Laboratories and teaching rooms with trinocular stereo microscopes want to record what the eyepieces show, using small digital cameras. They need a camera adapter: a hollow tube that stands upright in the microscope's camera port and holds an eyepiece camera, or a C-mount camera on an eyepiece-size nose. The user brings screen and eyepieces into focus together, turns the picture upright, and fixes both settings by hand. The camera must still lift out freely then. Nothing may fall apart when the adapter is picked up by any part, and a service bench must be able to clean the inside. Stray reflections must not reach the picture.

The port is a round 38 mm dovetail: bore 38.00 to 38.05 mm, 7 mm deep, with a flat top face out to 46 mm diameter. Its side screw has a 2 mm flat tip, centred 3.5 mm below that face. Camera barrels are 23.2 mm in diameter and 25 to 30 mm long, under a wider shoulder.

This is a mid-priced accessory, and 3,000 are needed a year. The maker is a small precision-instrument firm with machining, sheet-metal and assembly departments, and outside suppliers for castings, mouldings, springs, fasteners and surface treatment.

| Need | Target or limit |
|---|---|
| Camera shoulder above port face | any height from 75 to 90 mm |
| Picture rotation | any angle |
| Camera axis off port axis | 0.5 mm at most |
| Downward load held once set | 20 N |
| Hand force to change height | 10 N at most |
| Clear light path | 20 mm or more |
| Reach from port axis, above the port | 35 mm at most |
| Mass | 200 g at most |
| Surroundings | indoor use; storage at -20 to 80 °C; outside wiped with 70% ethanol |

## Design

**Moving easily, then holding 20 N**

The height must change with less than 10 N of hand force, yet stay put under 20 N. Friction alone can't do both, so I need a free movement and a separate lock.

A focusing thread is the first candidate. At 1.5 mm pitch, the 15 mm range takes ten turns, and the camera and its cable turn too unless I add a key and a separate rotating ring. A plain tube sliding in a bore gives height and rotation together, with one pair of faces. I choose that.

For the lock, a split collar would grip evenly, but it needs a slit, a thin flexible wall and still a screw. One radial thumbscrew needs little more than a tapped hole. At a comfortable 150 N mm, finger and thumb each push about 16 N on a 9.5 mm head. With M4 x 0.7 and friction of 0.2 in thread and tip, the tip force is about 150 / 0.73 = 205 N. The tube is gripped at the tip and at the far wall, so with greasy faces at 0.10 it holds 2 x 0.10 x 205 = 41 N. That is twice the load.

**Keeping the tube in without stopping its rotation**

The tube must not pull out. A screw tip running in a long slot would retain it in a one-piece housing, but the slot would stop it turning. A lip round the tube's lower end leaves rotation free. The lip is 31 mm across and the guide bore 27 mm, so the tube has to enter from below, and the housing must divide there. That gives four pieces: base, body, eyepiece tube and thumbscrew.

I set the stroke at 20 mm. The base's foot goes 6 mm into the port, and the assembly is 78 mm tall with the tube down, so the camera's shoulder sits 72 mm above the port face. Fully raised, it sits at 92 mm. Both ends of the required range are covered.

At the bottom, the tube lands in a 2 mm deep well in the base, which gains 2 mm of travel within the same body height. At the top, its lip meets the ceiling of a 35 mm chamber in the body.

The guide bore is 21 mm long, and the 26.95 mm skirt fills its whole length at both ends of travel. The nominal play is 0.05 mm. A push on the edge of the neck, 12.5 mm off axis, would bind only at a friction coefficient of about 0.8, so a one-finger push won't jam it.

A 5 mm wide groove in the guide, 27.6 mm in diameter, does two jobs. It stores damping grease, and it keeps the edge of the 4 mm tapped hole off the skirt. It also leaves a guiding land above and below the screw, so clamping presses the tube on both and squares it.

**A socket that stays open when the lock is tight**

The clamp squeezes a thin tube. I put the screw axis 48 mm above the underside of the foot. With the tube down, that is 5 mm below the start of the socket, where the wall is 1.7 mm thick. Raising the tube moves the socket farther away. I estimate that the socket still narrows by about 0.04 mm with the tube down, so I bore it to 23.28 mm rather than a close fit on 23.20. A test with a full-size barrel must confirm this.

The socket is 25 mm deep, with a short tapered lead-in. Below it the bore opens to 23.5 mm, so longer barrels clear the matt black paint there. The socket itself stays unpainted, because the barrel covers it. The neck is 25 mm outside, leaving a 0.86 mm wall below the lead-in.

**Seating in the port**

The foot is 37.95 mm in diameter, with a groove 36 mm across its floor. The groove's lower flank lies at 30 degrees to the axis. The port's screw tip spans 1.5 to 3.5 mm above the underside, so its lower edge meets this flank. The slope turns side force into a downward pull of tan 30° = 0.58 of that force, before friction. This draws the flange onto the port face, which sets height and squareness. The rim and a 1.2 mm land under the flange centre the foot.

Base and body join by an M38 x 0.75 thread. A press fit would centre well but would stop the service bench opening it. A thread alone centres poorly, so a 38.45 mm register enters a 38.5 mm seat over the last 2 mm of screwing. The 43.5 mm outside diameter leaves 2.5 mm of wall around that seat, and the flange has the same diameter. Two blind holes under the foot take a pin spanner.

**Metal, finish and machining**

The three large pieces are aluminium 6061-T6. In brass they would weigh over 400 g, twice the limit. Die casting doesn't pay at 3,000 a year: the dovetail, threads, guide and socket would all still need turning, and casting alloys anodise less well. I turn all three from tube stock, which leaves no solid core to drill out.

Each piece has its related diameters cut in one chucking: register and dovetail on the base, seat and guide on the body, skirt and socket on the tube. This asks for reliefs behind the threads and for bores that a tool reaches from one end. The body is then cross-drilled, tapped and deburred.

Base and body are anodised black, and the tube matt. Anodised faces with grease between them resist the galling of bare aluminium. The base's black 23.2 mm bore is narrower than the tube's lower bore and shades its bright end.

The thumbscrew is brass C360, softer than the anodised skirt, so the tip wears first. It is turned from rod sold with a straight knurl, then blackened. Its shank leaves 0.3 mm under the head when the tip touches a centred tube. That covers the length tolerance, the tube's sideways play and the flex of its wall. I buy no finished parts, just materials such as stock, grease, paint and threadlocker.

**Putting it together**

Grease the skirt and groove, and push the tube into the body from below. Screw in the base with a drop of removable threadlocker until the flange seats. Fit the thumbscrew last. Service reverses this.

**Check against the brief**

- Shoulder height: met, 72 to 92 mm for the required 75 to 90 mm.
- Rotation: met for setting, any angle. Holding it isn't shown, since the lock grips only the tube and the camera can still turn in its socket. The barrel's drag must be worked out against the cable's pull, and a light friction spring added if it is too small.
- Axis offset: met, limit 0.5 mm. Half the nominal plays at port, register, skirt and socket add up to 0.025 + 0.025 + 0.025 + 0.04 = 0.12 mm, and about 0.2 mm at the limits of the fits, with the tube locked square. Loose and fully raised, the tube can also lean in its guide, which makes these about 0.2 and 0.4 mm.
- 20 N held: 41 N by calculation; to be tested with greased faces.
- Hand force: to be tested, since it depends on the grease.
- Light path: met, 23.2 mm at the narrowest place, 20 mm needed.
- Reach: met, 30.9 mm locked and 31.6 mm with the screw one turn loose, of 35 mm allowed.
- Mass: met, 142 g of 200 g.
- Surroundings: the metals suit the temperature range. The grease at both ends of that range, and the blackened brass under ethanol, are to be tested.
- Barrel free with the tube locked: to be tested at 150 N mm, with 25 and 30 mm barrels; not met at 300 N mm by estimate, as explained below.
- Picked up by any part: met, since the lip holds a loose tube in the body and the thumbscrew comes out only after more than ten turns.
- Cleaning inside: met, since the base unscrews and the tube comes out downward.
- Stray reflections: to be tested with a camera in place.

Some weak spots stay open. No spring carries the camera, so a heavy one sinks when the screw is loosened and the user must hold it; the buyer has yet to be asked about that. Strong fingers can reach 300 N mm, which I estimate takes the skirt to about 0.7 of yield; that needs a test. It would also narrow the socket by 0.08 mm, all of its play, so the socket must be wider or the skirt thicker. The thumbscrew can be unscrewed completely and lost, so it needs a retainer. Nothing seals out liquid, so the ethanol test must include the grease and paint inside. Threadlocker near optics must be a low-outgassing grade.

design.py (build123d, millimetres) builds the pieces and their assembly, and ends with product, the parts list, where each made piece names the folder of its shop programs. Its other words: bodies: what moves as one, the first standing still; joins: how the copies of a body hold; joints: a tree, each at 0 in the pose drawn; after: joints that move first; holds_by: the pair that keeps a setting, or hand, or load; stops: copies that meet at the end of a range; order: each copy with the way it comes from, and how far; show: about six seconds of the product at work; comes_out: pulls right out; tube: a soft hose that may be pinched shut; carries: the load of its use; yearly: how many are made in a year; spec: the ratings, loads, sizes and flows of such a product.

FILE: design.py
"""Photo tube adapter for a trinocular microscope: 38 mm dovetail to 23.2 mm eyepiece socket."""
from math import radians, tan

from build123d import *


HEIGHT = 78  # with the tube fully down
OUTER_D = 43.5  # body and flange
EDGE = 0.3  # chamfer on turned edges
FINE_EDGE = 0.2  # chamfer on thin rims
PLAY = 0.05  # off the shaft of a sliding fit

# Base
PORT_D = 38  # dovetail port of a trinocular microscope
FOOT_D = PORT_D - PLAY
FOOT_H = 6
RIM_H = 0.6
LAND_H = 1.2  # centres the foot, under the flange
GROOVE_D = 36
DOVETAIL_ANGLE = 30  # the port's screw bears on this cone; the upper flank is square to it
FLANGE_H = 3
BASE_BORE = 23.2  # shades the tube's bright end
JOINT_D, JOINT_PITCH = 38, 0.75  # M38 x 0.75 between base and body
JOINT_CHAMFER = 0.6
PILOT_D, PILOT_H = 38.5, 2  # H8 seat in the body, which centres the base
REGISTER_D = PILOT_D - PLAY
SPIGOT_H = 8
WELL_D, WELL_H = 32, 2  # takes the tube's lip
SPANNER_D, SPANNER_DEPTH, SPANNER_PCD = 3, 3, 30  # two holes for a pin spanner
RELIEF_W = 1.5  # thread reliefs
SPIGOT_RELIEF_D = 36.8
GROOVE_DEPTH = (FOOT_D - GROOVE_D) / 2
GROOVE_FROM = RIM_H + GROOVE_DEPTH / tan(radians(DOVETAIL_ANGLE))
LAND_Z = FOOT_H - LAND_H
GROOVE_TO = LAND_Z - GROOVE_DEPTH * tan(radians(DOVETAIL_ANGLE))
SEAM_Z = FOOT_H + FLANGE_H
THREAD_Z = SEAM_Z + PILOT_H + RELIEF_W
BASE_H = SEAM_Z + SPIGOT_H
TUBE_Z = BASE_H - WELL_H

# Eyepiece tube
BARREL_D, BARREL_L = 23.2, 25  # standard microscope eyepiece barrel, as on the camera
SOCKET_PLAY = 0.08  # middle of D8; the locked thumbscrew squeezes half of it away
SOCKET_D = BARREL_D + SOCKET_PLAY
PAINTED_D = 23.5  # below the socket: longer barrels clear its black paint
LEAD_D, LEAD_L = 23.8, 0.8  # lead-in for the camera's barrel
NECK_D, NECK_L = 25, 17
CONE_H = 1.5
GUIDE_D = 27  # H8 bore of the body
SKIRT_D = GUIDE_D - PLAY
LIP_D, LIP_H = 31, 2  # pull-out stop
STROKE = 20
TUBE_L = HEIGHT - TUBE_Z
SOCKET_Z = TUBE_L - BARREL_L
NECK_Z = TUBE_L - NECK_L

# Body
BODY_H = 49
TOP_D, BEVEL_H = 34.5, 2.2
PILOT_DEPTH = PILOT_H + 0.5
CHAMBER_D = 35
SCREW_Z = 48  # above the foot
SCREW_D, SCREW_PITCH = 4, 0.7  # M4
SCREW_SINK_D = 4.6
POCKET_D, POCKET_W = 27.6, 5  # groove in the guide: holds grease, and keeps the tapped hole's edge off the tube
HOLE_Z = SCREW_Z - SEAM_Z
CHAMBER_H = TUBE_Z - SEAM_Z + LIP_H + STROKE

# Thumbscrew
HEAD_D, HEAD_L = 9.5, 8.8  # the diameter is a usual size of straight-knurled brass rod
HEAD_CHAMFER = 0.6
DOME_D, DOME_H = 8.5, 1.8
RIBS, RIB_DEPTH, RIB_GAP = 32, 0.35, 0.7  # straight knurl
HEAD_GAP = 0.3  # between head and body when the tip clamps; the shank's length is held to +-0.05
SCREW_RELIEF_D = 3
TIP_CHAMFER = 0.5
HEAD_X = OUTER_D / 2 + HEAD_GAP
SHANK_L = HEAD_X - SKIRT_D / 2
DOME_Z = HEAD_L - DOME_H
DOME_R = (DOME_D**2 / 4 + DOME_H**2) / (2 * DOME_H)


def half_section(*corners):
    """Points of a turned outline, from (diameter, height) pairs."""
    return [(d / 2, z) for d, z in corners]


def rim(piece, d, z):
    """The circular edge of that diameter at that height."""
    circles = piece.edges().filter_by(GeomType.CIRCLE)
    return circles.filter_by(lambda e: abs(2 * e.radius - d) + abs(e.arc_center.Z - z) < 0.001)


def make_base():
    with BuildPart() as base:
        # Dovetail foot, flange, register, thread relief, spigot and well
        with BuildSketch(Plane.XZ):
            Polygon(half_section(
                (BASE_BORE, 0), (FOOT_D, 0), (FOOT_D, RIM_H), (GROOVE_D, GROOVE_FROM), (GROOVE_D, GROOVE_TO),
                (FOOT_D, LAND_Z), (FOOT_D, FOOT_H), (OUTER_D, FOOT_H), (OUTER_D, SEAM_Z),
                (REGISTER_D, SEAM_Z), (REGISTER_D, SEAM_Z + PILOT_H), (SPIGOT_RELIEF_D, SEAM_Z + PILOT_H),
                (SPIGOT_RELIEF_D, THREAD_Z), (JOINT_D, THREAD_Z), (JOINT_D, BASE_H),
                (WELL_D, BASE_H), (WELL_D, TUBE_Z), (BASE_BORE, TUBE_Z)), align=None)
        revolve(axis=Axis.Z)
        chamfer(rim(base, JOINT_D, BASE_H), JOINT_CHAMFER)
        chamfer(rim(base, OUTER_D, SEAM_Z) + rim(base, BASE_BORE, 0) + rim(base, BASE_BORE, TUBE_Z) + rim(base, WELL_D, BASE_H), EDGE)
        chamfer(rim(base, FOOT_D, 0) + rim(base, OUTER_D, FOOT_H) + rim(base, REGISTER_D, SEAM_Z + PILOT_H), FINE_EDGE)
        # Spanner holes in the underside
        with BuildSketch():
            with PolarLocations(SPANNER_PCD / 2, 2):
                Circle(SPANNER_D / 2)
        extrude(amount=SPANNER_DEPTH, mode=Mode.SUBTRACT)
    return base.part


def make_body():
    with BuildPart() as body:
        # Barrel with its bevel, guide bore, chamber, thread relief, thread and pilot seat
        with BuildSketch(Plane.XZ):
            Polygon(half_section(
                (PILOT_D, 0), (OUTER_D, 0), (OUTER_D, BODY_H - BEVEL_H), (TOP_D, BODY_H),
                (GUIDE_D, BODY_H), (GUIDE_D, CHAMBER_H), (CHAMBER_D, CHAMBER_H), (CHAMBER_D, SPIGOT_H + RELIEF_W),
                (PILOT_D, SPIGOT_H + RELIEF_W), (PILOT_D, SPIGOT_H), (JOINT_D, SPIGOT_H),
                (JOINT_D, PILOT_DEPTH + (PILOT_D - JOINT_D) / 2), (PILOT_D, PILOT_DEPTH)), align=None)
        revolve(axis=Axis.Z)
        chamfer(rim(body, OUTER_D, 0) + rim(body, PILOT_D, 0) + rim(body, GUIDE_D, CHAMBER_H), EDGE)
        chamfer(rim(body, GUIDE_D, BODY_H), FINE_EDGE)
        # Grease groove
        with Locations((0, 0, HOLE_Z)):
            Cylinder(POCKET_D / 2, POCKET_W, mode=Mode.SUBTRACT)
        # Tapped hole for the thumbscrew
        with Locations(Plane((OUTER_D / 2, 0, HOLE_Z), z_dir=(1, 0, 0))):
            CounterSinkHole(SCREW_D / 2, SCREW_SINK_D / 2, depth=OUTER_D / 2, counter_sink_angle=90)
    return body.part


def make_eyepiece_tube():
    with BuildPart() as tube:
        # Lip, skirt, cone and neck round the socket and the painted bore
        with BuildSketch(Plane.XZ):
            Polygon(half_section(
                (PAINTED_D, 0), (LIP_D, 0), (LIP_D, LIP_H), (SKIRT_D, LIP_H), (SKIRT_D, NECK_Z - CONE_H),
                (NECK_D, NECK_Z), (NECK_D, TUBE_L), (LEAD_D, TUBE_L), (SOCKET_D, TUBE_L - LEAD_L),
                (SOCKET_D, SOCKET_Z), (PAINTED_D, SOCKET_Z - EDGE)), align=None)
        revolve(axis=Axis.Z)
        chamfer(rim(tube, LIP_D, 0) + rim(tube, LIP_D, LIP_H) + rim(tube, PAINTED_D, 0), EDGE)
        chamfer(rim(tube, NECK_D, TUBE_L), FINE_EDGE)
    return tube.part


def make_thumbscrew():
    with BuildPart() as screw:
        # Flat tip, shank, thread relief and domed head
        with BuildSketch(Plane.XZ):
            with BuildLine():
                outline = Polyline(half_section(
                    (0, HEAD_L), (0, -SHANK_L), (SCREW_D, -SHANK_L), (SCREW_D, -RELIEF_W), (SCREW_RELIEF_D, -RELIEF_W),
                    (SCREW_RELIEF_D, 0), (HEAD_D, 0), (HEAD_D, DOME_Z - EDGE), (DOME_D, DOME_Z)))
                RadiusArc(outline @ 1, outline @ 0, -DOME_R)
            make_face()
        revolve(axis=Axis.Z)
        chamfer(rim(screw, SCREW_D, -SHANK_L), TIP_CHAMFER)
        chamfer(rim(screw, HEAD_D, 0), HEAD_CHAMFER)
        # Straight knurl
        with BuildSketch():
            with PolarLocations(HEAD_D / 2, RIBS):
                Polygon((-RIB_DEPTH, 0), (0, -RIB_GAP / 2), (0, RIB_GAP / 2), align=None)
        extrude(amount=HEAD_L, mode=Mode.SUBTRACT)
    return screw.part


if __name__ == "__main__":
    assembly = Compound(children=[
        Location((0, 0, 0)) * make_base(),  # Base-1
        Location((0, 0, SEAM_Z)) * make_body(),  # Body-1
        Location((0, 0, TUBE_Z)) * make_eyepiece_tube(),  # Eyepiece tube-1
        Location((HEAD_X, 0, SCREW_Z), (0, 90, 0)) * make_thumbscrew(),  # Thumbscrew-1
    ])

LOOSE = 180  # degrees of the thumbscrew that free the tube
LOCK_TORQUE = 150  # N mm, by finger and thumb
CAMERA_LOAD = 20  # N: a camera, and the push that seats it
CAMERA_WEIGHT = 1  # N, of an eyepiece camera
SCREW_OUT = round(360 * (SHANK_L - HEAD_GAP) / SCREW_PITCH)
AT_HEAD = [HEAD_X + DOME_Z / 2, 0, SCREW_Z + HEAD_D / 2]
AT_BODY = [0, -OUTER_D / 2, SEAM_Z + BODY_H / 2]
AT_NECK = [0, -NECK_D / 2, HEIGHT - NECK_L / 2]

product = {
    "name": "Photo tube adapter, 38 mm dovetail to 23.2 mm eyepiece socket",
    "yearly": 3000,
    "pieces": {
        "Base": {"folder": "base", "material": "aluminium 6061-T6", "finish": "black anodised",
                 "threads": [{"male": True, "d": JOINT_D, "pitch": JOINT_PITCH, "from": [0, 0, BASE_H], "to": [0, 0, THREAD_Z]}]},
        "Body": {"folder": "body", "material": "aluminium 6061-T6", "finish": "black anodised",
                 "threads": [{"male": False, "d": JOINT_D, "pitch": JOINT_PITCH, "from": [0, 0, PILOT_DEPTH], "to": [0, 0, SPIGOT_H]},
                             {"male": False, "d": SCREW_D, "pitch": SCREW_PITCH,
                              "from": [OUTER_D / 2, 0, HOLE_Z], "to": [POCKET_D / 2, 0, HOLE_Z]}]},
        "Eyepiece tube": {"folder": "eyepiece_tube", "material": "aluminium 6061-T6", "finish": "matt anodised aluminium",
                          "inside": "matt black paint"},  # against glare; the socket, which the camera's barrel covers, stays bare
        "Thumbscrew": {"folder": "thumbscrew", "material": "brass C360", "finish": "blackened brass",
                       "threads": [{"male": True, "d": SCREW_D, "pitch": SCREW_PITCH, "from": [0, 0, -SHANK_L], "to": [0, 0, -RELIEF_W]}]},
    },
    "bodies": {"frame": ["Base-1", "Body-1"], "tube": ["Eyepiece tube-1"], "screw": ["Thumbscrew-1"]},
    "joins": [["Base-1", "Body-1", "glue"]],  # the thread carries the load; the glue is a drop of removable threadlocker
    "joints": [
        {"name": "lock", "type": "screw", "on": "frame", "moves": "screw", "at": [HEAD_X, 0, SCREW_Z], "axis": [1, 0, 0],
         "pitch": SCREW_PITCH, "range": [0, SCREW_OUT], "comes_out": True},
        {"name": "focus", "type": "turn-slide", "on": "frame", "moves": "tube", "at": [0, 0, SCREW_Z], "axis": [0, 0, 1],
         "range": {"slide": [0, STROKE]}, "after": {"lock": LOOSE}, "holds_by": ["Thumbscrew-1", "Eyepiece tube-1"]},
    ],
    "stops": [
        {"joint": "lock", "at": 0, "between": ["Thumbscrew-1", "Eyepiece tube-1"]},
        {"joint": "focus.slide", "at": 0, "between": ["Eyepiece tube-1", "Base-1"]},
        {"joint": "focus.slide", "at": STROKE, "between": ["Eyepiece tube-1", "Body-1"]},
    ],
    "order": [
        {"put": ["Body-1"]},
        {"put": ["Eyepiece tube-1"], "from": [0, 0, -1], "travel": HEIGHT},  # skirt and groove greased first
        {"put": ["Base-1"], "from": [0, 0, -1], "travel": BASE_H},  # screwed in
        {"put": ["Thumbscrew-1"], "from": [1, 0, 0], "travel": 2 * SHANK_L},  # screwed in
    ],
    "show": [
        {"move": {"lock": 2 * LOOSE}, "seconds": 1},
        {"move": {"focus.slide": STROKE}, "seconds": 1.5},
        {"move": {"focus.slide": STROKE / 2, "focus.turn": 90}, "seconds": 1.5},
        {"move": {"lock": 0}, "seconds": 1},
    ],
    "carries": [{"on": ["Eyepiece tube-1"], "newtons": CAMERA_LOAD}],
    "spec": {
        "size": [HEAD_X + HEAD_L + OUTER_D / 2, OUTER_D, HEIGHT],
        "grams": 142,
        "mates": [["Eyepiece tube-1", f"eyepiece {BARREL_D}"]],
        "wetted": [], "meets": ["ethanol"], "range_c": [-20, 80],
        "loads": [{"on": "Eyepiece tube-1", "newtons": CAMERA_LOAD, "way": [0, 0, -1], "at": [0, 0, HEIGHT]},
                  {"joint": "lock", "newton_metres": LOCK_TORQUE / 1000}],
        "work": [{"drive": "focus.slide", "by": "finger", "out": "focus.slide", "travel": STROKE}],
        "acts": [
            {"act": "seat the adapter in the port", "mate": "trinocular port, 38 mm dovetail", "from": FOOT_H, "to": 0,
             "grip": "Body-1", "at": AT_BODY, "by": ["weight"],
             "curve": [[FOOT_H, -1.4], [0.1, -1.4], [0, 3]], "source": "worked"},
            {"act": "lock the port", "mate": "side screw of the microscope's port", "from": 0, "to": 1080,
             "hold": "Body-1", "by": ["the screw's tip on the dovetail's cone"],
             "curve": [[0, 3], [1040, 3], [1080, 250]], "source": "estimated"},
            {"act": "slip the camera in", "mate": "eyepiece camera, 23.2 mm barrel", "from": BARREL_L, "to": 0,
             "hold": "Body-1", "by": ["the barrel's drag in the socket", "the camera's weight"],
             "curve": [[BARREL_L, -CAMERA_WEIGHT], [0.1, 0.5 - CAMERA_WEIGHT], [0, 3]], "source": "estimated"},
            {"act": "loosen the thumbscrew", "joint": "lock", "from": 0, "to": LOOSE, "grip": "Thumbscrew-1", "at": AT_HEAD,
             "hold": "Eyepiece tube-1", "by": [["Thumbscrew-1", "Eyepiece tube-1"], ["Thumbscrew-1", "Body-1"]],
             "curve": [[0, 120], [10, 50], [20, 3], [LOOSE, 3]], "source": "worked"},
            {"act": "slide the tube to focus", "joint": "focus.slide", "from": 0, "to": STROKE, "grip": "Eyepiece tube-1", "at": AT_NECK,
             "hold": "Body-1", "by": [["Eyepiece tube-1", "Body-1"], "grease", "the weight of tube and camera"],
             "curve": [[0, 3 + CAMERA_WEIGHT], [0.5, 2 + CAMERA_WEIGHT], [STROKE - 0.1, 2 + CAMERA_WEIGHT], [STROKE, 5]], "source": "estimated"},
            {"act": "turn the picture upright", "joint": "focus.turn", "from": 0, "to": 90, "grip": "Eyepiece tube-1", "at": AT_NECK,
             "hold": "Body-1", "by": [["Eyepiece tube-1", "Body-1"], "grease"],
             "curve": [[0, 35], [3, 24], [90, 24]], "source": "estimated"},
            {"act": "tighten the thumbscrew", "joint": "lock", "from": LOOSE, "to": 0, "grip": "Thumbscrew-1", "at": AT_HEAD,
             "hold": "Eyepiece tube-1", "by": [["Thumbscrew-1", "Eyepiece tube-1"], ["Thumbscrew-1", "Body-1"]],
             "curve": [[LOOSE, 3], [20, 3], [10, 60], [0, LOCK_TORQUE]], "source": "worked"},
            {"act": "take the camera out", "mate": "eyepiece camera, 23.2 mm barrel", "from": 0, "to": BARREL_L,
             "hold": "Body-1", "by": ["the barrel's drag in the socket", "the camera's weight"],
             "curve": [[0, 1 + CAMERA_WEIGHT], [0.5, 0.5 + CAMERA_WEIGHT], [BARREL_L, CAMERA_WEIGHT]], "source": "estimated"},
            {"act": "release the port", "mate": "side screw of the microscope's port", "from": 1080, "to": 0,
             "hold": "Body-1", "by": ["the screw's tip on the dovetail's cone"],
             "curve": [[1080, 200], [1040, 3], [0, 3]], "source": "estimated"},
            {"act": "lift", "mate": "trinocular port, 38 mm dovetail", "from": 0, "to": FOOT_H,
             "grip": "Body-1", "at": AT_BODY, "by": ["weight"],
             "curve": [[0, 1.4], [FOOT_H, 1.4]], "source": "worked"},
        ],
    },
}
